Installers who fit small network cabinets in homes, shops and branch offices need a shielded Category 6 patch panel for twelve fixed cables. They wire it on a bench or in front of the cabinet, screw it to the rails, and seldom open it again. Patch cords are changed by hand from the front for years.

The installer must get to the terminations without a tool, drive the wires home with the usual punch-down tool, secure every cable and bond all screens to the cabinet's M6 earth stud. Buyers compare prices, so this is a middle-priced product: cost matters, but a panel that fails its Category 6 test is worthless.

The maker supplies cabinet hardware and connectors. It has, or can call on, machining, moulding, die casting, presses, laser cutting, extrusion, wire forming, plating, painting, circuit boards, soldering and automatic assembly.

| Subject | Target or limit |
|---|---|
| Volume | 30,000 a year |
| Cabinet | 10-inch, 1U: front 254 wide, at most 44.45 high; M6 holes at 236.5 x 31.75 mm |
| Body behind the front | at most 220 wide between the rails, 120 deep |
| Mass | at most 0.85 kg |
| Ports | 12 shielded RJ45, IEC 60603-7; plug enters under 30 N, holds 50 N |
| Mated crosstalk | NEXT at least 54 dB at 100 MHz and 46 dB at 250 MHz; FEXT at least 43.1 dB at 100 MHz |
| Power over Ethernet | 90 W a port, 0.48 A a contact |
| Fixed cables | 5.5 to 7.5 mm across, solid copper 22 to 26 AWG |
| Weight of hanging cables | 50 N together |
| Opening | bare fingers, under 10 N; stays shut under 3 N |
| Surroundings | dry indoor cabinet, heated or not, -40 to 70 °C, IP20 |

---

**What ten inches leave for twelve ports**

The body may be 220 wide. Twelve ports at 15.9 pitch take 190.8, which leaves 3.9 between mouths 12.0 wide and 14.6 at each side for walls, fastenings and the earth point.

Four loads shape the panel: plugs pushed and pulled at the front, the punch-down tool's blows, 50 N of cable hanging at the rear, and springs that stay loaded for years.

**The main choices**

| Question | Taken | Alternative, and why it loses |
|---|---|---|
| Grouping | two six-port boards, each with one jack housing | One housing for twelve is about 190 long: 0.5 % shrinkage moves it 0.95, against 0.47 for a half, and one bad joint holds up all twelve ports. Twelve single jacks need twelve shields and earth contacts. |
| Terminations | upright strips on a flat board behind the jacks | Strips facing rearward save depth, but the tool must come in where the cables hang, and its blows push the jacks toward the window. |
| Cable hold | one spring clamp for two cables | A rigid bar set on a 7.5 cable clears a 5.5 cable by 2.0. |
| Closing | two swivel latches | Thumbscrews need no tool either, but take several turns each. |

From the front face, the boards end at 56, the clamps sit at 66, the cover's rear wall stands at 73, the tie points start at 91 and the shelf ends at 108.

**Room for the whole plug**

The plug goes in latch upward. Its latch catches behind two shoulders, 6.6 in front of two corner stops. The nose passes between and under the stops and has 9.0 from shoulder to rear wall. The longest plug needs 5.89 + 2.34 = 8.23.

At 50 N, a latch 6.1 wide overlaps the 4.3 gap by 0.9 each side. If it bears over the full 1.4 height, the pressure is 50 / (2 x 0.9 x 1.4) = 20 MPa.

**Eight contacts that undo the plug's crosstalk**

The contacts are phosphor bronze, 0.45 square at the plug. Their tips rest preloaded under a sill, so even a plug drawn back onto its latch meets some force. I estimate 1.4 to 2.0 N with the plug home, and 1.0 N for the lowest crimp on its latch. That second value just reaches the 1 N I want on gold.

Just behind the plug, contact 1 crosses over 2, 4 over 5 and 7 over 8. This needs three shapes: a short one underneath, a straight one, and a long one on top. Their tails stand in three rows.

The board has four layers; their copper is not drawn in the program. A pair's two tracks lie one over the other, and small plates on neighbouring layers cancel the crosstalk that remains.

The springs push the plug and housing upward. Two front arms on each contact carrier therefore hold the housing down, and one rear arm completes the snap.

**Wires driven in from above**

Each strip has eight slots at 3.81. The fork in each cell has a 0.35 slot, under the thinnest copper at 0.40. It stands at 45 degrees to the wire, so a contact 3.1 wide fits a cell 2.75 square. Neighbouring pairs stand square to each other.

The forks' shoulders rest on the strip's floor, not on their solder joints. A strip is 6.4 wide, which leaves a 9.5 lane for the pairs. Board screws stand 7.95 from the strips' middles, so the tool's blow has a short way into the chassis.

**Cables of two sizes, one screen bond**

Each cable runs straight from tie tongue to clamp, 4.5 beside its port's middle, and its pairs enter the lane. The clamp's two wings spring separately. I estimate 11 N on a 5.5 cable and 49 N on a 7.5 one. There the wing's outer bend sees about 49 x 7.25 / 0.267 = 1,330 MPa, beyond full-hard 301's yield near 965: the clamp needs a harder temper or a softer wing. The wings press the folded-back screens on bare zinc.

The shelf is 10 above the floor. This brings the cables nearer the wire slots and gives the screw ends room below.

Jack shields are earthed through board copper, screws and standoffs. A serrated washer, an eyelet and a 1.5 mm² lead go on to the cabinet, where a 6.5 eyelet fits the M6 stud. The lead is drawn about 0.16 m long; the buyer must say how far the stud is, and the bond's resistance is to be measured.

**An enclosure that opens by finger**

The cover's top reaches 4.5 under the front plate's lip. Its skirts press on the chassis walls, which earths it. Each latch sweeps over a foot on the cover, and its nose clicks into a window in the rear wall. With the latches open, the cover tips 25 degrees and draws out.

The cover is 0.8 steel. At 1.5 its 25,000 mm² would weigh 0.14 kg more and take the panel past 0.85 kg.

**Pieces and processes**

With 96 jack contacts and 96 forks a panel, each family runs to 2.9 million a year. That pays for dies and stitching from the reel.

| Piece | Material | Process, and what it asks |
|---|---|---|
| Front plate | HC340LA, 1.5 | progressive die, powder; bends sheared free of the ears and overbent against springback |
| Chassis | DX51D, 1.5 | progressive die, powder; masked earth faces, reliefs beside the riser |
| Cover | DX51D, 0.8 | progressive die, powder; open corners, masked creases |
| Latch | PA6 | moulded; hollow arm for even walls |
| Jack housing, carrier | PBT-GF30 V0 | moulded; draft 0.5 degrees. PA6 would swell with moisture at a 1.02 pitch |
| Terminal strip | PC V0 | moulded; slots open along the pull |
| Jack contacts | CuSn8, spring temper, gold | progressive die; bend radius 4 thicknesses |
| Forks | phosphor bronze 0.4, tin | progressive die; flat, with a round slot root |
| Jack shield | C260 brass 0.2, nickel | progressive die; rear flap folded last |
| Clamp | 301 spring steel 0.4 | progressive die, tumbled; radius 4 thicknesses |
| Board | FR4 1.6 | etched, four layers |
| Earth post | C260 brass, nickel | cold headed, knurl and thread rolled |

Bought: fourteen M3 standoffs (two serve as latch pivots), twenty M3 x 6 screws, two wave washers, the clinch nut, serrated washer, eyelets and lead.

**Putting it together**

1. Weld chassis to front plate, coat, and press in standoffs and nut.
2. Stitch contacts into carriers, snap on the housings, slide on the shields and fold their flaps.
3. Stitch forks into strips; set strips and jacks on the boards; wave solder and test.
4. Lower each board behind the window, slide it forward and screw it down.
5. Fit clamps, then serrated washer, lead and earth post.
6. Slide in the tipped cover; add wave washers, latches and screws.

**Check against the brief**

| Target | Verdict |
|---|---|
| Volume | suited to it; cost not worked out |
| Cabinet | met: 254 x 44, slots 10.5 x 7 on the given centres |
| Body | met with the latches shut: 219 wide, 108 deep. Missed while a latch swings: it reaches 116 from the middle, so the panel is opened outside the cabinet. Does the buyer accept that a mounted panel must first come off its rails, with a screwdriver? |
| Mass | about 0.75 kg estimated; to be weighed |
| Plug forces | about 13 N to enter, estimated; both to be tested, new and after IEC 60603-7's endurance matings |
| Crosstalk | to be tested. Worst NEXT estimates are 55 dB and 46 dB, worst FEXT 43.3 dB: almost no margin. Laminate scatter can take it under. Trimming the plates on first samples centres the values but leaves the scatter, so the laminate's tolerances must be set before release |
| Power | to be tested; 20 mm of 0.45 square bronze is about 13 mΩ and loses 3 mW at 0.48 A |
| Wire and cable range | slot is narrower than the thinnest copper; grip on every wire size, the punch-down blows on strip and board, and clamp force to be tested; a full-hard clamp would yield on a 7.5 cable, so its temper or wing must change first |
| 50 N of cable | met by the sum below, with a factor of 1.7 on the front plate's yield; to be tested |
| Opening | 5 to 7 N estimated; to be tested |
| Surroundings | to be tested at -40 and 70 °C; IP20 met, as jack mouths are at most 10.2 high and cable notches 9 wide: no opening admits the 12 mm test finger or a 12.5 mm ball |

One more weak spot remains. Contact force has no margin on the lowest crimp, and loaded bronze relaxes over the years, so 1 N won't last there. The springs need more preload, worked out against their yield, and the dies are set by measured force.

The cables can hang over the shelf's rear edge: 50 x 108 = 5,400 N·mm. If only the rack screws resist it, each row takes 5,400 / 31.75 = 170 N. At the window's lower edge, 24.9 below the upper row, the two 31.25 wide strips see 170 x 24.9 / 23.4 = 181 MPa, above DC01's lowest yield of 140. The front plate is therefore HC340LA, which yields at 300 MPa or more both along and across the rolling: 300 / 181 leaves a factor of 1.7. It costs more than DC01 and springs back further in the bends, so the die overbends them. The rails back the ears, but how much they help is not worked out. Before release the front plate must carry the 50 N in a hanging test.

design.py (build123d, millimetres) builds the pieces and their assembly, and ends with product, the parts list, where each made piece names the folder of its shop programs. Its other words: bodies: what moves as one, the first standing still; joins: how the copies of a body hold; joints: a tree, each at 0 in the pose drawn; after: joints that move first; holds_by: the pair that keeps a setting, or hand, or load; followers: pushed along until they touch; cables: drawn only; order: each copy with the way it comes from, and how far; show: about six seconds of the product at work; stands: false if it is held, hung or bolted down; mounted: what a wall, door or bench holds; set: formed after fitting; comes_out: pulls right out; part_of: the larger machine; limbs: a latch, tab or flap that bends as part of its piece; carries: the load of its use; yearly: how many are made in a year; spec: the ratings, loads, sizes and flows of such a product; turn: leaves its place by turning; tools: tool points with their payload.

FILE: design.py
"""10-inch 1U shielded Cat6 patch panel with twelve ports."""
from math import cos, radians, sin, tan

from build123d import *


# Front plate: face, top lip and bottom flange
SHEET, BEND_R = 1.5, 1.2
BEND_OUT = SHEET + BEND_R
PANEL_W, PANEL_H, CORNER_R, DEPTH = 254, 44, 3, 108
RACK_PITCH, RACK_SLOT = (236.5, 31.75), (10.5, 7)  # 10-inch rack, 1U, M6 screws
WINDOW, WINDOW_Z = (191.5, 14.5), 20.2
LIP_W, LIP_D, LIP_CORNER = 199, 7.5, 2.5
FLANGE_W = 210
FLANGE_D = 15

# Chassis: floor, walls, riser and shelf; the floor lies on the flange, and the walls stand against the face
FLOOR_Z = SHEET
FLOOR_NOTCH = (FLANGE_W + 1, BEND_OUT + 0.2)  # clears the flange's bend
WALL_X, WALL_Y, WALL_TOP, WALL_CORNER = 109.5, (SHEET, 61.5), 14.5, 1.5
RISER_W, RISER_Y = 200, 58
RELIEF = (RISER_W + 4, RISER_Y - 2.5)  # outer width and front end of the reliefs beside the riser
SHELF_W, SHELF_Y, SHELF_Z = 216, 66, 13
TIE_WINDOW, TIE_Y, TIE_SHIFT = (13, 11), 91, 4.5
TIE_STEM, TIE_HEAD, TIE_R = (4.2, 4), (7.5, 3), 0.75  # a T-shaped tongue in each window takes a cable tie
SHELF_HOLE_D, SHELF_HOLES_AT = 3, [(side * 103.5, 75) for side in (-1, 1)]
STANDOFF_D, STANDOFF_L, CLINCH_D = 4.2, 8, 5.4  # self-clinching M3 standoffs and M4 nut
CLAMP_Y, COLLAR_THREAD, COLLAR_H = 66, 3, 1.3  # tapped collars under the shelf take the clamps' screws

# Ports: two blocks of six, each on its own board
PITCH, PORTS = 15.9, 6
BLOCK_X = [side * PORTS * PITCH / 2 for side in (-1, 1)]
PORT_X = [(n - (PORTS - 1) / 2) * PITCH for n in range(PORTS)]
ALL_PORT_X = [block + port for block in BLOCK_X for port in PORT_X]
PAIR_X = [-2 * PITCH, 0, 2 * PITCH]  # between the ports of each pair: screws and shield legs
CABLE_X = [x + TIE_SHIFT for x in ALL_PORT_X]  # a cable runs straight from its tongue into the lane beside its terminal strip
CLAMPS_AT = [(x + PITCH / 2, CLAMP_Y) for x in CABLE_X[::2]]

# Boards
BOARD_W, BOARD_Y, BOARD_T = 95, (2, 56), 1.6
BOARD_Z = FLOOR_Z + STANDOFF_L
BOARD_TOP = BOARD_Z + BOARD_T  # z = 0 of all that stands on a board
SCREW_Y, SCREW_HOLE = (28, 50), 3.4  # between the terminal strips, where the punch-down tool strikes
SPRING_HOLE, FORK_HOLE, LEG_HOLE, JACK_PEG_HOLE = 0.9, 1.1, 1.3, 3.2
STANDOFF_AT = [(block + x, y) for block in BLOCK_X for x in PAIR_X for y in SCREW_Y]
TAIL = 2.8  # solder tails, from the board's top

# Jack housing: RJ45 to IEC 60603-7, latch upward
DRAFT, PLAY = 0.5, 0.1  # of all mouldings on the board: degrees, and the room on each side of a fit
JACK_W, JACK_Y, JACK_Z = 94.8, (0.6, 23), (2.5, 15.7)
MOUTH_Z = 4.7
MOUTH = [(12, 6.9), (6.4, 8.8), (4.3, 10.2)]  # width and height of the plug's, the latch's and its tail's way
LATCH_Y, STOP_Y = 3.6, 10.2  # latch shoulders and plug stops
STOP_W, STOP_H = 1.9, 0.8  # a stop stands in each corner on the latch's side
NOSE_Y, POCKET_Y = 12.6, 13.6  # faces of the rear wall: the plug's nose reaches up to 2.34 past the stops
SPRING_BAY_W, SPRING_BAY_Y, SPRING_BAY_Z = 8.8, 1.8, 7.6
SILL_Y, SILL_Z = 4, 3.8  # rear edge and underside of the sill, against which the springs' tips are preloaded
COMB_SLOT, COMB_LEAD, COMB_Y, COMB_Z = 0.6, 0.1, 4.8, 3.2  # the comb's teeth stand out behind and under the sill
JACK_WALL = 1.2
CORING = [(6.6, 11, 3), (1.4, 19.8, 11.8)]  # width, length and depth, between the ports
JACK_PEG_D, JACK_FOOT_D, JACK_PEG_Y = 3, 4.6, 9

# Jack springs: a plug's blade presses the ramp down 0.5, with 1 N or more even on its latch, and leaves it at 20 degrees
SPRING_W, SPRING_T, SPRING_R, CONTACT_PITCH = 0.45, 0.45, 1.8, 1.02
TIP, KNEE, SLOPE = (3.2, 2.95), (6, 4.9), 15
CROSSING_Y, ROOT_W = (12.6, 14.4), 0.8  # just behind the plug, 1 crosses over 2, 4 over 5 and 7 over 8
SPRINGS = {  # pins, sidestep at the crossing, end of the ramp, fall from there, row of the tails, and degrees of preload
    "Short contact": ((2, 5, 8), CONTACT_PITCH, 11, 1.2, 17.4, 4),
    "Middle contact": ((3, 6), 0, 11.6, 0, 18.7, 6),
    "Long contact": ((1, 4, 7), -CONTACT_PITCH, 15.7, 0, 20, 8.5)}
PIN_X = {n: (4.5 - n) * CONTACT_PITCH for n in range(1, 9)}
TAILS_AT = {n: (PIN_X[n] + step, row) for pins, step, _, _, row, _ in SPRINGS.values() for n in pins}
SEAT_Z, GRIP = 2.2, 0.04  # a spring's ears seat on the carrier; its shank, like a fork's, bites so far on each side
SHANK_HALF = [(0.15, -TAIL), (0.3, 0.4 - TAIL), (0.3, 0), (ROOT_W / 2, 0.4), (ROOT_W / 2, SEAT_Z),
              (0.6, SEAT_Z), (0.6, SEAT_Z + 0.6), (ROOT_W / 2, SEAT_Z + 0.8)]

# Contact carrier
CARRIER, CARRIER_FLANGE, CARRIER_Y = (12.4, 8, 4.1), 14, POCKET_Y + PLAY
CARRIER_BACK = CARRIER_Y + CARRIER[1]
HOOK, BARB = (3, 0.9, 7.5), (0.5, 1.5)  # the carrier's snap arm, and its barb's reach and height
HOOK_WAY = HOOK[0] + 1
BARB_Z = CARRIER[2] + HOOK[2]
FRONT_HOOK, FRONT_HOOK_X = (1.6, 1.2), (-5.2, 5.2)  # two more arms, beside the springs, hold the housing down against them
FRONT_NOTCH = (2, 1.3, CORING[0][2])
FRONT_BARB_Z = JACK_Z[1] - FRONT_NOTCH[2] + PLAY / 2

# Jack shield
FOIL = 0.2  # also the radius of its bends
SHIELD_W = JACK_W + 2 * FOIL
SHIELD_Y, SHIELD_Z = (JACK_Y[0] - FOIL, JACK_Y[1] + FOIL), (JACK_Z[0] - FOIL, JACK_Z[1] + FOIL)
SHIELD_PLAY = 0.1
SHIELD_HEM, FLAP_Z = 1.0, 4.3  # under the face, and the lower edge of the rear flap
FINGER_W, FINGER_L, FINGER_LEAN, FINGER_RELIEF = 2.6, 5, 4, 0.4  # press on the plug's shield
FINGER_Z = MOUTH_Z + MOUTH[0][1] / 2
LEG_W, LEG_Y = 1.0, 4.5

# Terminal strips: LSA type, for 22 to 26 AWG
WAY, STRIP_Y = 3.81, 39.7
FORK_Y = [(n - 3.5) * WAY for n in range(8)]
FORK_TURN = [45 if n // 2 % 2 else -45 for n in range(8)]  # each pair square to the next
STRIP, CELL, CELL_FLOOR = (6.4, 32, 16.5), 2.75, 1.6
WIRE_SLOT, WIRE_NIP, WIRE_LEAD = 1.5, 0.8, 0.5  # ribs and bumps nip the insulation, 0.85 to 1.5 across
WIRE_FLOOR, RIB_Z, BUMP_Z, BUMP_X = 10.3, 12, 15, 2.4  # the bumps keep a wire that is laid, the ribs one that is punched down
FORK_T, FORK_SLOT, FORK_ROOT_Z, FORK_NECK = 0.4, 0.35, 3.3, 1.3  # the prongs spring over 7.5, from their root to the wire
FORK_W = 3.1  # up to the tips: the prongs bear in their cell's corners, and the wire twists them
FORK_HALF = [(0.15, -TAIL), (0.4, 0.5 - TAIL), (0.4, 0), (FORK_NECK / 2, 0.6), (FORK_NECK / 2, CELL_FLOOR), (FORK_W / 2, CELL_FLOOR),
             (FORK_W / 2, 13.5), (0.9, 13.5), (FORK_SLOT / 2, 12.2), (FORK_SLOT / 2, FORK_ROOT_Z)]
BOARD_HOLES = {SPRING_HOLE: [(x + u, y) for x in PORT_X for u, y in TAILS_AT.values()],
               FORK_HOLE: [(x, STRIP_Y + y) for x in PORT_X for y in FORK_Y],
               LEG_HOLE: [(x, y) for x in PAIR_X for y in (LEG_Y, SHIELD_Y[1] - FOIL / 2)],
               JACK_PEG_HOLE: [(x, JACK_PEG_Y) for x in PAIR_X[::2]],
               SCREW_HOLE: [(x, y) for x in PAIR_X for y in SCREW_Y]}

# Cable clamps, screwed hard down; each wing springs on its own, with 11 N on a cable of 5.5 and 49 N on one of 7.5
CLAMP_T, CLAMP_W, CLAMP_R = 0.4, 10, 1.6
WING_X, WING_Z = (4.3, 15.2), 10
WING = [(WING_X[0], CLAMP_T / 2), (WING_X[0], WING_Z), (WING_X[1], WING_Z), (WING_X[1], 4.3), (8.3, 5.2), (5.8, 4.2)]

# Cover
COVER_T = 0.8  # also the radius of its bends
COVER_W, COVER_Y, COVER_Z = 215, (SHEET + 0.1, 73), 42.2
TONGUE_W, TONGUE_Y = LIP_W + 1, 3  # the top runs flat under the lip, and clears its bend
CREASE_Z, TOE_IN = 7.5, 1.3  # the skirts press their creases on the walls, and their toes lead them in
SKIRT_FREE, BACK_FREE = 1, 0.4  # degrees by which the skirts (8 N each) and the rear wall are sprung
SKIRT_Y, SKIRT_Z = (LIP_D, 53, 63), (FLOOR_Z + SHEET, 11.5, 17.5)  # the skirts stand on the floor, clear of the welds
BACK_W, BACK_GAP = 210.2, 0.3  # rear wall
NOTCH_W, NOTCH_Z = 9, 22  # one for each cable
FOOT_W, FOOT_Y, FOOT_Z = 8.5, 77.2, 16.5  # under the latches
CATCH_W, CATCH_Y, CATCH_Z = 3, 74, 20.4  # a latch's nose springs the rear wall 0.4 and clicks into this window
TEETH_W = BACK_W - 2 * (FOOT_W + 2 * COVER_T)
CREASE_X = WALL_X - SHEET - COVER_T / 2
SKIRT = [((COVER_W - COVER_T) / 2, COVER_Z - COVER_T / 2), (CREASE_X, CREASE_Z), (CREASE_X - TOE_IN, SKIRT_Z[0] + 0.11)]
SKIRT_OUTLINE = [(COVER_Y[0], COVER_Z), (COVER_Y[0], SKIRT_Z[2]), (SKIRT_Y[0], SKIRT_Z[1]), (SKIRT_Y[0], SKIRT_Z[0]),
                 (SKIRT_Y[1], SKIRT_Z[0]), (SKIRT_Y[2], SHELF_Z), (COVER_Y[1], SHELF_Z), (COVER_Y[1], COVER_Z)]

# Latches
LATCHES_AT = [(side * 102, 86.5) for side in (-1, 1)]
WAVE, WAVE_GAP = (9, 4.5), 0.4  # a wave washer under the hub keeps an open latch where it is put
HUB_D, HUB_H, HUB_BORE, HUB_RECESS = 9.6, 7.6, 4.45, 7
ARM_L, ARM_TIP_R, ARM_LEAN, ARM_T, ARM_LEAD = 14, 2.5, 8, 3.4, 0.5
FIN_T, FIN_L, FIN_H = 2.2, 8.7, 9
HUB_Z = SHELF_Z + WAVE_GAP
LATCH_SCREW_Z = SHELF_Z - SHEET + STANDOFF_L
ARM_Z = FOOT_Z - HUB_Z

# Earth post and lead
EARTH_AT = (-101, 101)
POST_D, POST_H, POST_EDGE = 7, 13.5, 0.4
POST_THREAD, POST_PITCH, POST_L = 4, 0.7, 6  # M4
CROSS = (4.4, 1, 2)  # length, width and depth of a cross recess
LOCK_WASHER = (8, 4.3, 0.5)  # under the eyelet, where its teeth bite the shelf
RING_T, BARREL_D, BARREL_L = 0.8, 4, 5
EARTH_RING, RACK_RING = (8, 4.3, 12), (11, 6.5, 16)  # DIN 46234: outside, bore, and length from the bore's middle
LEAD_END = (80, 85)

UP, BACK = (Align.CENTER, Align.MIN), (Align.CENTER, Align.MIN, Align.MIN)
ON = (Align.CENTER, Align.CENTER, Align.MIN)
REARWARD, DOWNWARD = Plane.XZ.rotated((0, 0, 180)), Plane.XY.rotated((0, 180, 0))


def bent(plane, points, thickness, radius):
    """Section of a bent strip, from the corners of its middle line."""
    with BuildSketch(plane) as section:
        with BuildLine():
            FilletPolyline(*points, radius=radius + thickness / 2)
        trace(line_width=thickness)
    return section.sketch


def tapered(width, depth, height):
    """A block with draft, standing on z = 0 with its front at y = 0."""
    with BuildPart() as block:
        with BuildSketch():
            Rectangle(width, depth, align=UP)
        extrude(amount=height, taper=DRAFT)
    return block.part


def mirrored(half):
    """An outline from its right half."""
    return half + [(-x, *rest) for x, *rest in reversed(half)]


def cross(length, width):
    """Corners of a cross recess."""
    a, b = length / 2, width / 2
    return mirrored([(b, -a), (b, -b), (a, -b), (a, b), (b, b), (b, a)])


def tie_window():
    """Corners of a window round its tongue."""
    stem, neck = TIE_STEM[0] / 2, TIE_STEM[1]
    head, side = TIE_HEAD[0] / 2, TIE_WINDOW[0] / 2
    return mirrored([(head, neck + TIE_HEAD[1]), (head, neck), (stem, neck), (stem, 0), (side, 0), (side, TIE_WINDOW[1])])


def make_front_plate():
    mid = SHEET / 2
    with BuildPart() as front:
        with BuildSketch(Plane.XZ):
            RectangleRounded(PANEL_W, PANEL_H, CORNER_R, align=UP)
            with Locations((0, PANEL_H / 2)), GridLocations(*RACK_PITCH, 2, 2):
                SlotOverall(*RACK_SLOT, mode=Mode.SUBTRACT)
            with Locations((0, WINDOW_Z)):
                Rectangle(*WINDOW, mode=Mode.SUBTRACT)
            for width, z in ((LIP_W, PANEL_H), (FLANGE_W, 0)):  # the bends are sheared free of the ears
                with Locations((0, z)):
                    Rectangle(width, 2 * BEND_OUT, mode=Mode.SUBTRACT)
        extrude(amount=-SHEET)
        lip = [(mid, PANEL_H - 2 * BEND_OUT), (mid, PANEL_H - mid), (LIP_D, PANEL_H - mid)]
        extrude(bent(Plane.YZ, lip, SHEET, BEND_R), LIP_W / 2, both=True)
        fillet(front.edges().filter_by(Axis.Z).group_by(Axis.Y)[-1], LIP_CORNER)
        flange = [(mid, 2 * BEND_OUT), (mid, mid), (FLANGE_D, mid)]
        extrude(bent(Plane.YZ, flange, SHEET, BEND_R), FLANGE_W / 2, both=True)
        fillet(front.edges().filter_by(Axis.Z).group_by(Axis.Y)[-1], LIP_CORNER)
    return front.part


def make_chassis():
    mid = SHEET / 2
    low, high, wall = FLOOR_Z + mid, SHELF_Z - mid, WALL_X - mid
    with BuildPart() as chassis:
        channel = [(-wall, WALL_TOP), (-wall, low), (wall, low), (wall, WALL_TOP)]
        extrude(bent(Plane.XZ.offset(-WALL_Y[0]), channel, SHEET, BEND_R), WALL_Y[1] - WALL_Y[0], dir=(0, 1, 0))
        fillet(chassis.edges().filter_by(Axis.X).group_by(Axis.Z)[-1].group_by(Axis.Y)[-1], WALL_CORNER)
        with Locations((0, 0, FLOOR_Z)):
            Box(*FLOOR_NOTCH, SHEET, align=BACK, mode=Mode.SUBTRACT)
        with Locations((0, RELIEF[1], FLOOR_Z)):
            Box(*RELIEF, SHEET, align=BACK, mode=Mode.SUBTRACT)
        riser = [(RELIEF[1], low), (RISER_Y + mid, low), (RISER_Y + mid, high), (SHELF_Y, high)]
        extrude(bent(Plane.YZ, riser, SHEET, BEND_R), RISER_W / 2, both=True)
        with BuildSketch(Plane.XY.offset(SHELF_Z)) as shelf:
            with Locations((0, SHELF_Y)):
                Rectangle(SHELF_W, DEPTH - SHELF_Y, align=UP)
            fillet(shelf.vertices().group_by(Axis.Y)[-1], CORNER_R)
            fillet(shelf.vertices().group_by(Axis.Y)[0], WALL_CORNER)
            with Locations([(x, TIE_Y) for x in CABLE_X]):
                Polygon(tie_window(), align=None, mode=Mode.SUBTRACT)
            fillet(shelf.vertices().filter_by_position(Axis.Y, TIE_Y, TIE_Y + TIE_WINDOW[1]), TIE_R)
        extrude(amount=-SHEET)
        with Locations([(x, y, SHELF_Z - SHEET - COLLAR_H) for x, y in CLAMPS_AT]):
            Cylinder((COLLAR_THREAD + SHEET) / 2, COLLAR_H, align=ON)
        for places, d in ((STANDOFF_AT + LATCHES_AT, STANDOFF_D), (SHELF_HOLES_AT, SHELF_HOLE_D), ([EARTH_AT], CLINCH_D),
                          (CLAMPS_AT, COLLAR_THREAD)):
            with Locations(places):
                Hole(d / 2)
    return chassis.part


def make_cover():
    mid, bend = COVER_T / 2, 2 * COVER_T
    y, z = COVER_Y[1] - mid, COVER_Z - mid
    with BuildPart() as cover:
        extrude(bent(Plane.XZ, mirrored(SKIRT[::-1]), COVER_T, COVER_T), COVER_Y[1], dir=(0, 1, 0))
        with BuildSketch(Plane.YZ):
            Polygon(SKIRT_OUTLINE, align=None)
        extrude(amount=COVER_W, both=True, mode=Mode.INTERSECT)
        with Locations((0, COVER_Y[1], COVER_Z)):  # a relief at each end of the rear bend
            Box(COVER_W - 2 * bend, 2 * (bend + mid), 2 * bend, mode=Mode.SUBTRACT)
        with Locations((0, 0, COVER_Z)):
            Box(TONGUE_W, 2 * TONGUE_Y, 2 * bend, mode=Mode.SUBTRACT)
        back = [(y - 2 * bend, z), (y, z), (y, NOTCH_Z)]
        extrude(bent(Plane.YZ, back, COVER_T, COVER_T), BACK_W / 2, both=True)
        with BuildSketch(Plane.XZ.offset(-COVER_Y[1])):
            with Locations((0, SHELF_Z + BACK_GAP)):
                Rectangle(TEETH_W, NOTCH_Z - SHELF_Z - BACK_GAP, align=UP)
            with Locations([(x, SHELF_Z) for x in CABLE_X]):
                SlotOverall(2 * (NOTCH_Z - SHELF_Z), NOTCH_W, rotation=90, mode=Mode.SUBTRACT)
        extrude(amount=COVER_T)
        foot = [(y, NOTCH_Z), (y, FOOT_Z - mid), (FOOT_Y, FOOT_Z - mid)]
        for side in (-1, 1):
            extrude(bent(Plane.YZ.offset(side * (BACK_W - FOOT_W) / 2), foot, COVER_T, COVER_T), FOOT_W / 2, both=True)
        fillet(cover.edges().filter_by(Axis.Z).group_by(Axis.Y)[-1], COVER_T)
        with Locations([(x, CATCH_Y, CATCH_Z) for x, _ in LATCHES_AT]):
            Box(CATCH_W, 2 * bend, CATCH_Z - SHELF_Z, align=(Align.CENTER, Align.MAX, Align.MAX), mode=Mode.SUBTRACT)
    return cover.part


def arm_core():
    """The hollow under the latch's arm."""
    with BuildPart() as core:
        with BuildSketch(Plane.XY.offset(ARM_Z)), Locations((0, -(ARM_L + HUB_BORE / 2) / 2)):
            SlotOverall(ARM_L - HUB_RECESS - ARM_LEAD, ARM_TIP_R, rotation=90)
        extrude(amount=ARM_T - FIN_T, taper=3)
    return core.part


def make_latch():
    parting, tip = ARM_Z + ARM_LEAD, ARM_L - ARM_TIP_R
    nose = (ARM_TIP_R * cos(radians(ARM_LEAN)), -tip - ARM_TIP_R * sin(radians(ARM_LEAN)))
    root = (nose[0] - nose[1] * tan(radians(ARM_LEAN)), 0)
    with BuildPart() as latch:
        with BuildSketch(Plane.XY.offset(ARM_Z)):
            with BuildLine():
                flanks = Polyline(mirrored([nose, root]))
                ThreePointArc(flanks @ 0, (0, -ARM_L), flanks @ 1)
            make_face()
        extrude(amount=ARM_T)
        chamfer(latch.faces().sort_by(Axis.Z)[0].edges(), ARM_LEAD)  # rides up on the cover's foot
        with BuildSketch(Plane.XY.offset(parting)) as hub:
            Circle(HUB_D / 2)
        extrude(amount=HUB_H - parting, taper=1)
        extrude(hub.sketch, -parting, taper=1)
        with BuildSketch(Plane.XY.offset(ARM_Z + ARM_T)), Locations((0, FIN_T / 4 - (HUB_D + FIN_L) / 2)):
            RectangleRounded(FIN_T, FIN_L, FIN_T / 4)
        extrude(amount=FIN_H, taper=1)
        with Locations((0, 0, HUB_H)):
            CounterBoreHole(HUB_BORE / 2, HUB_RECESS / 2, HUB_Z + HUB_H - LATCH_SCREW_Z)
        add(arm_core(), mode=Mode.SUBTRACT)
    return latch.part


def plug_cores():
    """The room of the six plugs."""
    recess = FINGER_W + 2 * FINGER_RELIEF  # for the shield's fingers
    nose = [(MOUTH[0][0], MOUTH[0][1] - STOP_H), (MOUTH[0][0] - 2 * STOP_W, MOUTH[0][1])]  # under and between the stops
    with BuildPart() as cores, Locations(REARWARD.offset(JACK_Y[0])):
        for (width, height), stop in zip(MOUTH + nose, (STOP_Y, NOSE_Y, LATCH_Y, NOSE_Y, NOSE_Y)):
            with Locations([(x, MOUTH_Z) for x in PORT_X]):
                add(tapered(width, height, stop - JACK_Y[0]))
        with Locations([(x, FINGER_Z - recess / 2) for x in PORT_X]):
            add(tapered(MOUTH[0][0] + 4 * FOIL, recess, FINGER_L + 2 * FOIL))
    return cores.part

def spring_cores():
    """The room of the springs and their carriers, open underneath."""
    pocket, slot = (CARRIER[0] + 2 * PLAY, CARRIER[1] + 2 * PLAY), COMB_SLOT / 2
    with BuildPart() as cores:
        for front, top in ((SPRING_BAY_Y, COMB_Z), (COMB_Y, SPRING_BAY_Z)):
            with Locations([(x, front, JACK_Z[0]) for x in PORT_X]):
                Box(SPRING_BAY_W, CARRIER_Y - front, top - JACK_Z[0], align=BACK)
        for front, top in ((SPRING_BAY_Y, SILL_Z), (SILL_Y, SPRING_BAY_Z)):
            with BuildSketch(Plane.XZ.offset(-COMB_Y)), Locations([(x + u, 0) for x in PORT_X for u in PIN_X.values()]):
                Polygon(mirrored([(slot + COMB_LEAD, COMB_Z), (slot, COMB_Z + 3 * COMB_LEAD), (slot, top)]), align=None)
            extrude(amount=COMB_Y - front)
        with Locations([(x, POCKET_Y, JACK_Z[0]) for x in PORT_X]):
            Box(*pocket, CARRIER[2] - JACK_Z[0], align=BACK)
        with Locations([(x, POCKET_Y, CARRIER[2]) for x in PORT_X]):
            add(tapered(*pocket, JACK_Z[1] - JACK_WALL - CARRIER[2]))
    return cores.part

def make_jack_housing():
    with BuildPart() as housing:
        with Locations((0, JACK_Y[0], JACK_Z[0])):
            Box(JACK_W, JACK_Y[1] - JACK_Y[0], JACK_Z[1] - JACK_Z[0], align=BACK)
        sides = housing.faces().filter_by(Axis.X) + [housing.faces().sort_by(Axis.Y)[-1]]
        draft(sides, Plane.XY.offset(JACK_Z[0]), DRAFT)
        with Locations(DOWNWARD.offset(-JACK_Z[1])):
            with Locations([(x, LATCH_Y) for x in PORT_X]):  # windows behind the latch shoulders
                Box(MOUTH[1][0], NOSE_Y - LATCH_Y, JACK_Z[1] - MOUTH_Z - MOUTH[1][1] + FOIL, align=BACK, mode=Mode.SUBTRACT)
            with Locations([(x + PITCH / 2, JACK_Y[0] + JACK_WALL) for x in PORT_X[:-1]]):
                for pocket in CORING:
                    add(tapered(*pocket), mode=Mode.SUBTRACT)
            with Locations([(x, CARRIER_BACK - 2 * PLAY) for x in PORT_X]):  # notches for the carriers' barbs
                add(tapered(HOOK_WAY, 2 * JACK_WALL, JACK_Z[1] - BARB_Z + PLAY), mode=Mode.SUBTRACT)
            with Locations([(x + u, NOSE_Y) for x in PORT_X for u in FRONT_HOOK_X]):
                add(tapered(*FRONT_NOTCH), mode=Mode.SUBTRACT)
        add(plug_cores(), mode=Mode.SUBTRACT)
        add(spring_cores(), mode=Mode.SUBTRACT)
        with Locations([(x, JACK_PEG_Y, -TAIL) for x in PAIR_X[::2]]):
            Cylinder(JACK_PEG_D / 2, TAIL + JACK_Z[0], align=ON)
        chamfer(housing.edges().group_by(Axis.Z)[0], 0.4)
        with Locations([(x, JACK_PEG_Y) for x in PAIR_X[::2]]):
            Cylinder(JACK_FOOT_D / 2, JACK_Z[0], align=ON)
    return housing.part


def make_jack_shield(flap=0):
    """flap: the length of the rear flap while it stands straight out; it is folded down once the housing is in."""
    mid, bend = FOIL / 2, 2 * FOIL
    front, back, low, top = SHIELD_Y[0] + mid, SHIELD_Y[1] - mid, SHIELD_Z[0] + mid, SHIELD_Z[1] - mid
    end, hem, leg = SHIELD_W / 2 - mid, SHIELD_Y[0] + SHIELD_HEM, FLAP_Z + TAIL
    with BuildPart() as shield:
        wrap = [(hem, low), (front, low), (front, top)] + ([(back + flap, top)] if flap else [(back, top), (back, FLAP_Z)])
        extrude(bent(Plane.YZ, wrap, FOIL, FOIL), SHIELD_W / 2 - bend, both=True)
        ends = [(-end, JACK_Y[1]), (-end, front), (end, front), (end, JACK_Y[1])]
        extrude(bent(Plane.XY.offset(SHIELD_Z[0] + bend), ends, FOIL, FOIL), SHIELD_Z[1] - SHIELD_Z[0] - 2 * bend, dir=(0, 0, 1))
        for x in PAIR_X:  # solder legs
            extrude(bent(Plane.YZ.offset(x), [(hem, low), (LEG_Y, low), (LEG_Y, -TAIL)], FOIL, FOIL), LEG_W / 2, both=True)
            with Locations(Location((x, *wrap[-1]), (-90 if flap else 180, 0, 0))):
                Box(LEG_W, FOIL, leg, align=ON)
        with BuildSketch(Plane.XZ.offset(-SHIELD_Y[0])):
            with Locations([(x, MOUTH_Z - SHIELD_PLAY) for x in PORT_X]):
                for width, height in MOUTH[:2] + [(MOUTH[2][0], SHIELD_Z[1])]:
                    Rectangle(width + 2 * SHIELD_PLAY, height + 2 * SHIELD_PLAY, align=UP)
            with Locations([(x, FINGER_Z) for x in PORT_X]):
                Rectangle(MOUTH[0][0] + 2 * (bend + mid), FINGER_W + 2 * FINGER_RELIEF)
        extrude(amount=-bend - FOIL, mode=Mode.SUBTRACT)
        root = MOUTH[0][0] / 2 + mid
        finger = [(root + bend, front), (root, front),
                  (root - FINGER_L * sin(radians(FINGER_LEAN)), front + FINGER_L * cos(radians(FINGER_LEAN)))]
        for x in PORT_X:
            for side in (-1, 1):
                section = bent(Plane.XY.offset(FINGER_Z), [(x + side * u, y) for u, y in finger], FOIL, FOIL)
                extrude(section, FINGER_W / 2, both=True)
    return shield.part


def spring_path(kind):
    """Corners of a jack contact's middle line, from its tip to its seat."""
    _, _, end, fall, row, _ = SPRINGS[kind]
    top = KNEE[1] + (end - KNEE[0]) * tan(radians(SLOPE))
    return [TIP, KNEE, (end, top), (row, top - fall), (row, SEAT_Z)]


def make_spring(kind):
    """Tip, ramp, crossing, leg and solder tail of a jack contact."""
    _, step, _, _, row, _ = SPRINGS[kind]
    plan = [(0, SPRING_W, 0), (0, SPRING_W, CROSSING_Y[0]), (step, ROOT_W, CROSSING_Y[1]), (step, ROOT_W, CARRIER_BACK)]
    with BuildPart() as spring:
        extrude(bent(Plane.YZ, spring_path(kind), SPRING_T, SPRING_R), 2 * CONTACT_PITCH, both=True)
        with BuildSketch():
            Polygon([(x + w / 2, y) for x, w, y in plan] + [(x - w / 2, y) for x, w, y in plan[::-1]], align=None)
        extrude(amount=JACK_Z[1], mode=Mode.INTERSECT)
        with BuildSketch(Plane.XZ.offset(-row)), Locations((step, 0)):
            Polygon(mirrored(SHANK_HALF), align=None)
        extrude(amount=SPRING_T / 2, both=True)
    return spring.part


def shank_cores():
    """The holes into which the contacts are stitched."""
    with BuildPart() as cores, Locations(list(TAILS_AT.values())):
        Box(ROOT_W - 2 * GRIP, SPRING_T, SEAT_Z, align=ON)
    return cores.part


def snap_arm(width, thickness, barb_z):
    """Stands on the carrier, with its barb toward +y."""
    root, top = CARRIER[2], barb_z + BARB[1]
    with BuildPart() as arm:
        with BuildSketch(Plane.YZ):
            Polygon((-thickness, root), (0, root), (0, barb_z), (BARB[0], barb_z), (0, top), (PLAY - thickness, top), align=None)
        extrude(amount=width / 2, both=True)
        draft(arm.faces().filter_by(Axis.X), Plane.XY.offset(root), DRAFT)
    return arm.part


def barb_cores():
    """The blades that rise under the carrier's front barbs."""
    lean = FRONT_BARB_Z * tan(radians(DRAFT))
    with BuildPart() as cores, Locations([Pos(x, CARRIER_Y + lean) * Rot(Z=180) for x in FRONT_HOOK_X]):
        add(tapered(FRONT_HOOK[0] + 2 * PLAY, 2 * JACK_WALL, FRONT_BARB_Z))
    return cores.part


def make_carrier():
    """Holds a port's eight contacts, and snaps into the housing, which stands on its flange."""
    with BuildPart() as carrier:
        with Locations((0, CARRIER_Y)):
            Box(*CARRIER, align=BACK)
            Box(CARRIER_FLANGE, CARRIER[1] + BARB[0], JACK_Z[0], align=BACK)
        with Locations((0, CARRIER_Y, SEAT_Z)):  # the contacts' legs spring freely in this trough
            Box(SPRING_BAY_W, CARRIER[1] - HOOK[1], CARRIER[2], align=BACK, mode=Mode.SUBTRACT)
        with Locations((0, CARRIER_BACK)):
            Box(HOOK_WAY, BARB[0], JACK_Z[0], align=BACK, mode=Mode.SUBTRACT)
            add(snap_arm(*HOOK[:2], BARB_Z))
        with Locations([Pos(x, CARRIER_Y) * Rot(Z=180) for x in FRONT_HOOK_X]):
            add(snap_arm(*FRONT_HOOK, FRONT_BARB_Z))
        add(barb_cores(), mode=Mode.SUBTRACT)
        add(shank_cores(), mode=Mode.SUBTRACT)
    return carrier.part


def strip_cores():
    """The grooves under the bumps, and the holes for the forks' necks."""
    slot, under = WIRE_SLOT / 2, BUMP_Z - WIRE_LEAD
    with BuildPart() as cores:
        with BuildSketch(Plane.YZ), Locations([(y, 0) for y in FORK_Y]):
            Polygon(mirrored([(slot + under * tan(radians(DRAFT)), 0), (slot, under), (WIRE_NIP / 2, BUMP_Z)]), align=None)
        extrude(amount=STRIP[0], both=True)
        with BuildSketch(DOWNWARD.offset(-BUMP_Z)):
            Rectangle(2 * BUMP_X, STRIP[1])
        extrude(amount=BUMP_Z, taper=DRAFT, mode=Mode.SUBTRACT)
        with Locations([Pos(0, y) * Rot(Z=turn) for y, turn in zip(FORK_Y, FORK_TURN)]):
            Box(FORK_NECK - 2 * GRIP, FORK_T, CELL_FLOOR, align=ON)
    return cores.part


def make_terminal_strip():
    """Eight wire slots across eight cells, in which the forks stand corner to corner on the floor."""
    height, slot, nip, lean = STRIP[2], WIRE_SLOT / 2, WIRE_NIP / 2, (BUMP_Z - RIB_Z) * tan(radians(DRAFT))
    with BuildPart() as strip:
        with BuildSketch():
            Rectangle(*STRIP[:2])
        extrude(amount=height, taper=DRAFT)
        with Locations(DOWNWARD.offset(-height)), Locations([(0, y - CELL / 2) for y in FORK_Y]):
            add(tapered(CELL, CELL, height - CELL_FLOOR), mode=Mode.SUBTRACT)
        ribs = [(nip - lean, WIRE_FLOOR), (nip, RIB_Z), (slot - lean, RIB_Z + 2 * WIRE_LEAD), (slot, BUMP_Z + WIRE_LEAD)]
        for profile, reach in ((ribs, BUMP_X), ([(nip, BUMP_Z)], STRIP[0])):
            with BuildSketch(Plane.YZ), Locations([(y, 0) for y in FORK_Y]):
                Polygon(mirrored(profile + [(slot + WIRE_LEAD, height)]), align=None)
            extrude(amount=reach, both=True, mode=Mode.SUBTRACT)
        add(strip_cores(), mode=Mode.SUBTRACT)
    return strip.part


def make_fork():
    """Insulation-displacement contact: its slot is narrower than the copper."""
    with BuildPart() as fork:
        with BuildSketch(Plane.XZ):
            Polygon(mirrored(FORK_HALF), align=None)
            with Locations((0, FORK_ROOT_Z)):
                Circle(FORK_SLOT / 2, mode=Mode.SUBTRACT)
        extrude(amount=FORK_T / 2, both=True)
    return fork.part


def make_board():
    with BuildPart() as board:
        with BuildSketch():
            with Locations((0, BOARD_Y[0])):
                Rectangle(BOARD_W, BOARD_Y[1] - BOARD_Y[0], align=UP)
            for d, places in BOARD_HOLES.items():
                with Locations(places):
                    Circle(d / 2, mode=Mode.SUBTRACT)
        extrude(amount=BOARD_T)
    return board.part


def make_clamp():
    """Presses the screens of two cables on the bare zinc of the shelf."""
    with BuildPart() as clamp:
        extrude(bent(Plane.XZ, mirrored(WING[::-1]), CLAMP_T, CLAMP_R), CLAMP_W / 2, both=True)
        Hole(SCREW_HOLE / 2)
    return clamp.part


def make_earth_post():
    with BuildPart() as post:
        Cylinder(POST_D / 2, POST_H, align=ON)  # its straight knurl is drawn smooth
        fillet(post.edges().filter_by(GeomType.CIRCLE), POST_EDGE)
        with Locations((0, 0, -POST_L)):
            Cylinder(POST_THREAD / 2, POST_L, align=ON)
        chamfer(post.edges().sort_by(Axis.Z)[0], POST_EDGE)
        with BuildSketch(Plane.XY.offset(POST_H)):
            Polygon(cross(*CROSS[:2]), align=None)
        extrude(amount=-CROSS[2], mode=Mode.SUBTRACT)
    return post.part


def make_pan_screw(length=6):
    """ISO 7045 M3."""
    with BuildPart() as screw:
        with BuildSketch(Plane.XZ):
            with BuildLine():
                Polyline((0, 2.4), (0, -length), (1.15, -length), (1.5, 0.35 - length), (1.5, 0), (2.8, 0), (2.8, 1))
                RadiusArc((2.8, 1), (1.6, 2.4), -1.8)
                Line((1.6, 2.4), (0, 2.4))
            make_face()
        revolve(axis=Axis.Z)
        with BuildSketch(Plane.XY.offset(2.4)):
            Polygon(cross(3, 0.7), align=None)
        extrude(amount=-1.5, mode=Mode.SUBTRACT)
    return screw.part


def make_ring(outside, bore, height):
    """Standoffs and washers, without their clinching heads, waves and teeth."""
    with BuildPart() as ring:
        Cylinder(outside / 2, height, align=ON)
        Hole(bore / 2)
    return ring.part


def make_clinch_nut():
    with BuildPart() as nut:
        Cylinder(7.9 / 2, 2, align=ON)
        with Locations((0, 0, -0.9)):
            Cylinder(CLINCH_D / 2, 0.9, align=ON)
        Hole(POST_THREAD / 2)
    return nut.part


def make_ring_terminal(outside, bore, length):
    with BuildPart() as terminal:
        with BuildSketch():
            Circle(outside / 2)
            Rectangle(length - BARREL_L + 0.6, 3.4, align=(Align.MIN, Align.CENTER))
            Circle(bore / 2, mode=Mode.SUBTRACT)
        extrude(amount=RING_T)
        with BuildSketch(Plane.YZ.offset(length - BARREL_L)), Locations((0, BARREL_D / 2)):
            Circle(BARREL_D / 2)
            Circle(BARREL_D / 2 - RING_T, mode=Mode.SUBTRACT)
        extrude(amount=BARREL_L)
    return terminal.part


if __name__ == "__main__":
    housing, shield, board, carrier = make_jack_housing(), make_jack_shield(), make_board(), make_carrier()
    springs = {kind: make_spring(kind) for kind in SPRINGS}
    stitched = {kind: [Pos(x + PIN_X[n], 0, BOARD_TOP) for x in ALL_PORT_X for n in SPRINGS[kind][0]] for kind in SPRINGS}
    strip, fork, clamp, latch = make_terminal_strip(), make_fork(), make_clamp(), make_latch()
    screw, wave_washer, standoff = make_pan_screw(), make_ring(*WAVE, WAVE_GAP), make_ring(STANDOFF_D, 3, STANDOFF_L)
    forks = [Pos(0, y) * Rot(Z=turn) for y, turn in zip(FORK_Y, FORK_TURN)]
    assembly = Compound(children=[
        Location() * make_front_plate(),  # Front plate-1
        Location() * make_chassis(),  # Chassis-1
        Location() * make_cover(),  # Cover-1
        *[Pos(x, y, FLOOR_Z) * standoff for x, y in STANDOFF_AT],  # Standoff
        *[Pos(x, 0, BOARD_Z) * board for x in BLOCK_X],  # Board
        *[Pos(x, 0, BOARD_TOP) * housing for x in BLOCK_X],  # Jack housing
        *[Pos(x, 0, BOARD_TOP) * shield for x in BLOCK_X],  # Jack shield
        *[Pos(x, 0, BOARD_TOP) * carrier for x in ALL_PORT_X],  # Contact carrier
        *[place * springs["Short contact"] for place in stitched["Short contact"]],  # Short contact
        *[place * springs["Middle contact"] for place in stitched["Middle contact"]],  # Middle contact
        *[place * springs["Long contact"] for place in stitched["Long contact"]],  # Long contact
        *[Pos(x, STRIP_Y, BOARD_TOP) * strip for x in ALL_PORT_X],  # Terminal strip
        *[Pos(x, STRIP_Y, BOARD_TOP) * place * fork for x in ALL_PORT_X for place in forks],  # IDC contact
        *[Pos(x, y, BOARD_TOP) * screw for x, y in STANDOFF_AT],  # Board screw
        *[Pos(x, y, SHELF_Z) * clamp for x, y in CLAMPS_AT],  # Cable clamp
        *[Pos(x, y, SHELF_Z + CLAMP_T) * screw for x, y in CLAMPS_AT],  # Clamp screw
        *[Pos(x, y, SHELF_Z - SHEET) * standoff for x, y in LATCHES_AT],  # Latch pivot
        *[Pos(x, y, SHELF_Z) * wave_washer for x, y in LATCHES_AT],  # Wave washer
        *[Pos(x, y, HUB_Z) * latch for x, y in LATCHES_AT],  # Latch
        *[Pos(x, y, LATCH_SCREW_Z) * screw for x, y in LATCHES_AT],  # Latch screw
        Pos(*EARTH_AT, SHELF_Z - SHEET) * Rot(X=180) * make_clinch_nut(),  # Earth nut-1
        Pos(*EARTH_AT, SHELF_Z) * make_ring(*LOCK_WASHER),  # Lock washer-1
        Pos(*EARTH_AT, SHELF_Z + LOCK_WASHER[2]) * make_ring_terminal(*EARTH_RING),  # Earth terminal-1
        Pos(*EARTH_AT, SHELF_Z + RING_T + LOCK_WASHER[2]) * make_earth_post(),  # Earth post-1
        Pos(*LEAD_END, SHELF_Z) * Rot(Z=180) * make_ring_terminal(*RACK_RING),  # Rack terminal-1
    ])


def copies(name, count, lot=1):
    """The names of the first, second, ... lot of so many copies."""
    return [f"{name}-{(lot - 1) * count + n + 1}" for n in range(count)]


def board_joins(b):
    """What holds the pieces of board b together."""
    board, housing, shield = f"Board-{b}", f"Jack housing-{b}", f"Jack shield-{b}"
    joins = [[shield, housing, "crimp"],  # folded shut round the housing, not squeezed
             [shield, board, "solder"]]
    for port in range(PORTS * (b - 1) + 1, PORTS * b + 1):
        carrier, strip = f"Contact carrier-{port}", f"Terminal strip-{port}"
        held = [(spring, carrier) for kind, (pins, *_) in SPRINGS.items() for spring in copies(kind, len(pins), port)]
        held += [(fork, strip) for fork in copies("IDC contact", 8, port)]
        joins += [[carrier, housing, "snap"]]
        joins += [join for pin, holder in held for join in ([pin, holder, "press"], [pin, board, "solder"])]
    return joins


def board_steps(b):
    """Board b is built aside, then slides forward into the window. A machine stitches contacts and forks from their reels."""
    return [{"group": f"jack {b}", "steps": [
                {"put": copies("Contact carrier", PORTS, b)},
                *[{"put": copies(kind, len(pins) * PORTS, b), **ABOVE} for kind, (pins, *_) in SPRINGS.items()],
                {"put": [f"Jack housing-{b}"], **ABOVE},
                {"put": [f"Jack shield-{b}"], "from": [0, -1, 0], "travel": 30}]},
            {"group": f"strips {b}", "steps": [
                {"put": copies("Terminal strip", PORTS, b)},
                {"put": copies("IDC contact", 8 * PORTS, b), **ABOVE}]},
            {"group": f"board {b}", "steps": [
                {"put": [f"Board-{b}"]},
                {"put": [f"@strips {b}"], **ABOVE},
                {"put": [f"@jack {b}"], **ABOVE}]},
            {"put": [f"@board {b}"], "path": [[0, 1.5, 0], [0, 0, 5], [0, 10, 0], [0, 0, 40]]}]


ABOVE, BELOW = {"from": [0, 0, 1], "travel": 45}, {"from": [0, 0, -1], "travel": 25}
LATCHES_OPEN, COVER_TIP, COVER_OFF = {"left latch": 140, "right latch": 180}, 25, 80
COVER_WAY = [0, cos(radians(COVER_TIP)), sin(radians(COVER_TIP))]
LEAD_Z = SHELF_Z + BARREL_D / 2

product = {
    "name": "10-inch 12-port shielded Cat6 patch panel",
    "yearly": 30000,

    "pieces": {
        "Front plate": {"folder": "front_plate", "material": "steel HC340LA", "finish": "#2a2829 paint"},
        "Chassis": {"folder": "chassis", "material": "galvanised steel DX51D", "finish": "#2a2829 paint"},
        "Cover": {"folder": "cover", "material": "galvanised steel DX51D", "finish": "#2a2829 paint"},
        "Latch": {"folder": "latch", "material": "PA6", "finish": "black plastic"},
        "Board": {"folder": "board", "material": "FR4", "finish": "green plastic"},
        "Jack housing": {"folder": "jack_housing", "material": "PBT-GF30 V0", "finish": "black plastic"},
        "Jack shield": {"folder": "jack_shield", "material": "brass C260", "finish": "nickel", "set": True},
        "Contact carrier": {"folder": "contact_carrier", "material": "PBT-GF30 V0", "finish": "black plastic"},
        # The jack contacts are CuSn8 in spring temper (R740); a maker gilds only the ramp
        "Short contact": {"folder": "short_contact", "material": "phosphor bronze", "finish": "gold"},
        "Middle contact": {"folder": "middle_contact", "material": "phosphor bronze", "finish": "gold"},
        "Long contact": {"folder": "long_contact", "material": "phosphor bronze", "finish": "gold"},
        "Terminal strip": {"folder": "terminal_strip", "material": "PC V0", "finish": "white plastic"},
        "IDC contact": {"folder": "idc_contact", "material": "phosphor bronze", "finish": "tin"},
        "Cable clamp": {"folder": "cable_clamp", "material": "stainless spring steel 301", "finish": "stainless steel"},
        "Earth post": {"folder": "earth_post", "material": "brass C260", "finish": "nickel",
                       "threads": [{"male": True, "d": POST_THREAD, "pitch": POST_PITCH, "from": [0, 0, -POST_L], "to": [0, 0, -1]}]},
        "Standoff": {"bought": f"STANDOFF M3x{STANDOFF_L}"},
        "Latch pivot": {"bought": f"STANDOFF M3x{STANDOFF_L}"},
        "Board screw": {"bought": "ISO7045 M3x6"},
        "Latch screw": {"bought": "ISO7045 M3x6", "finish": "blackened steel"},
        "Clamp screw": {"bought": "ISO7045 M3x6"},
        "Wave washer": {"bought": "wave spring washer 4.5 x 9 x 0.2, one wave, 0.6 free, 8 N at 0.4", "material": "spring steel",
                        "finish": "blackened steel", "grams": 0.06},
        "Lock washer": {"bought": "serrated lock washer DIN 6798 A 4.3", "material": "spring steel", "finish": "zinc steel", "grams": 0.14},
        "Earth nut": {"bought": "CLINCH M4"},
        "Earth terminal": {"bought": "uninsulated crimp eyelet DIN 46234 4-2.5", "material": "copper, tinned", "finish": "tin", "grams": 0.8},
        "Rack terminal": {"bought": "uninsulated crimp eyelet DIN 46234 6-2.5", "material": "copper, tinned", "finish": "tin", "grams": 1},
    },
    "bodies": {"chassis": ["Chassis-1"], "cover": ["Cover-1"], "left latch": ["Latch-1"], "right latch": ["Latch-2"]},

    "joins": [["Chassis-1", "Front plate-1", "weld"],  # six spots on the flange, a fillet inside each wall; no beads drawn
              # Self-clinching: the sheet flows into a groove under the head, so the shank has no interference
              *[[nut, "Chassis-1", "press"] for nut in copies("Standoff", 12) + copies("Latch pivot", 2) + ["Earth nut-1"]],
              *board_joins(1), *board_joins(2)],
    "joints": [
        {"name": "left latch", "type": "hinge", "on": "chassis", "moves": "left latch", "at": [*LATCHES_AT[0], HUB_Z],
         "axis": [0, 0, -1], "range": [-153, 161], "holds_by": ["Wave washer-1", "Latch-1"]},  # the earth post ends it both ways
        {"name": "right latch", "type": "hinge", "on": "chassis", "moves": "right latch", "at": [*LATCHES_AT[1], HUB_Z],
         "axis": [0, 0, 1], "holds_by": ["Wave washer-2", "Latch-2"]},
        # With the latches open, the cover tips up about the lip's edge, and draws out from under it
        {"name": "cover", "type": "turn-slide", "on": "chassis", "moves": "cover", "at": [0, LIP_D, COVER_Z], "axis": COVER_WAY,
         "about": [1, 0, 0], "range": {"slide": [0, COVER_OFF], "turn": [0, COVER_TIP]},
         "after": {**LATCHES_OPEN, "cover.turn": COVER_TIP}, "comes_out": True, "holds_by": "hand"}],
    "limbs": [{"name": "rear wall", "of": "Cover-1", "box": [[-BACK_W / 2 - 0.1, COVER_Y[1] - 1, SHELF_Z], [BACK_W / 2 + 0.1, FOOT_Y + 1, COVER_Z - 2 * COVER_T]],
               "at": [0, COVER_Y[1] - COVER_T / 2, COVER_Z - 2 * COVER_T], "axis": [-1, 0, 0], "range": [0, 1.5]}],
    "followers": [{"joint": "rear wall", "between": ["rear wall", "Latch-1", "Latch-2"], "toward": -1}],
    "cables": [{"d": 3, "finish": "#d8d020 plastic", "through": [  # earth lead, 1.5 mm2; its free end is bolted to the rack
        ["chassis", [EARTH_AT[0] + EARTH_RING[2], EARTH_AT[1], LEAD_Z + LOCK_WASHER[2]], [1, 0, 0]],
        ["chassis", [0, LEAD_END[1], LEAD_Z], [1, 0, 0]],
        ["chassis", [LEAD_END[0] - RACK_RING[2], LEAD_END[1], LEAD_Z], [1, 0, 0]]]}],
    "order": [
        {"put": ["Front plate-1"]},
        {"put": ["Chassis-1"], "from": [0, 1, 0], "travel": 25},  # welded, then powder coated
        {"put": copies("Standoff", 12) + copies("Latch pivot", 2) + ["Earth nut-1"], **BELOW},
        *board_steps(1), *board_steps(2),
        {"put": copies("Board screw", 12) + copies("Cable clamp", 6), **ABOVE},
        {"put": copies("Clamp screw", 6), **ABOVE},
        {"put": ["Lock washer-1"], **ABOVE},
        {"put": ["Earth terminal-1", "Rack terminal-1"], **ABOVE},
        {"put": ["Earth post-1"], **ABOVE},
        {"put": ["Cover-1"], "turn": {"at": [0, LIP_D, COVER_Z], "axis": [1, 0, 0], "angle": COVER_TIP}, "from": COVER_WAY, "travel": COVER_OFF},
        {"put": copies("Wave washer", 2), **ABOVE},
        *[{"put": [f"Latch-{n}"], "turn": {"at": [*at, HUB_Z], "axis": [0, 0, 1], "angle": 90}, **ABOVE} for n, at in enumerate(LATCHES_AT, 1)],
        {"put": copies("Latch screw", 2), **ABOVE}],
    "show": [{"move": LATCHES_OPEN, "seconds": 1.2}, {"move": {"cover.turn": COVER_TIP}, "seconds": 0.8},
             {"move": {"cover.slide": COVER_OFF}, "seconds": 1.1}, {"move": {"cover.slide": 0}, "seconds": 1},
             {"move": {"cover.turn": 0}, "seconds": 0.8}, {"move": {"left latch": 0, "right latch": 0}, "seconds": 1.2}],
    "carries": [{"on": ["Chassis-1"], "newtons": 50}],  # twelve cables hang on the shelf
    "stands": False, "mounted": ["Front plate-1"], "part_of": "10-inch rack",
    "spec": {"size": [PANEL_W, DEPTH, PANEL_H], "mates": [["Jack housing-1", "RJ45 jack"]],
             "swap": {"pull": [0, -1, 0], "grip": "Front plate-1", "tools": True}, "grams": 750, "ip": 20, "celsius": [-40, 70],
             "amps": {"IDC contact-1": 1, "Short contact-1": 1, "Middle contact-1": 1, "Long contact-1": 1}},  # the rating; Power over Ethernet takes 0.48
}
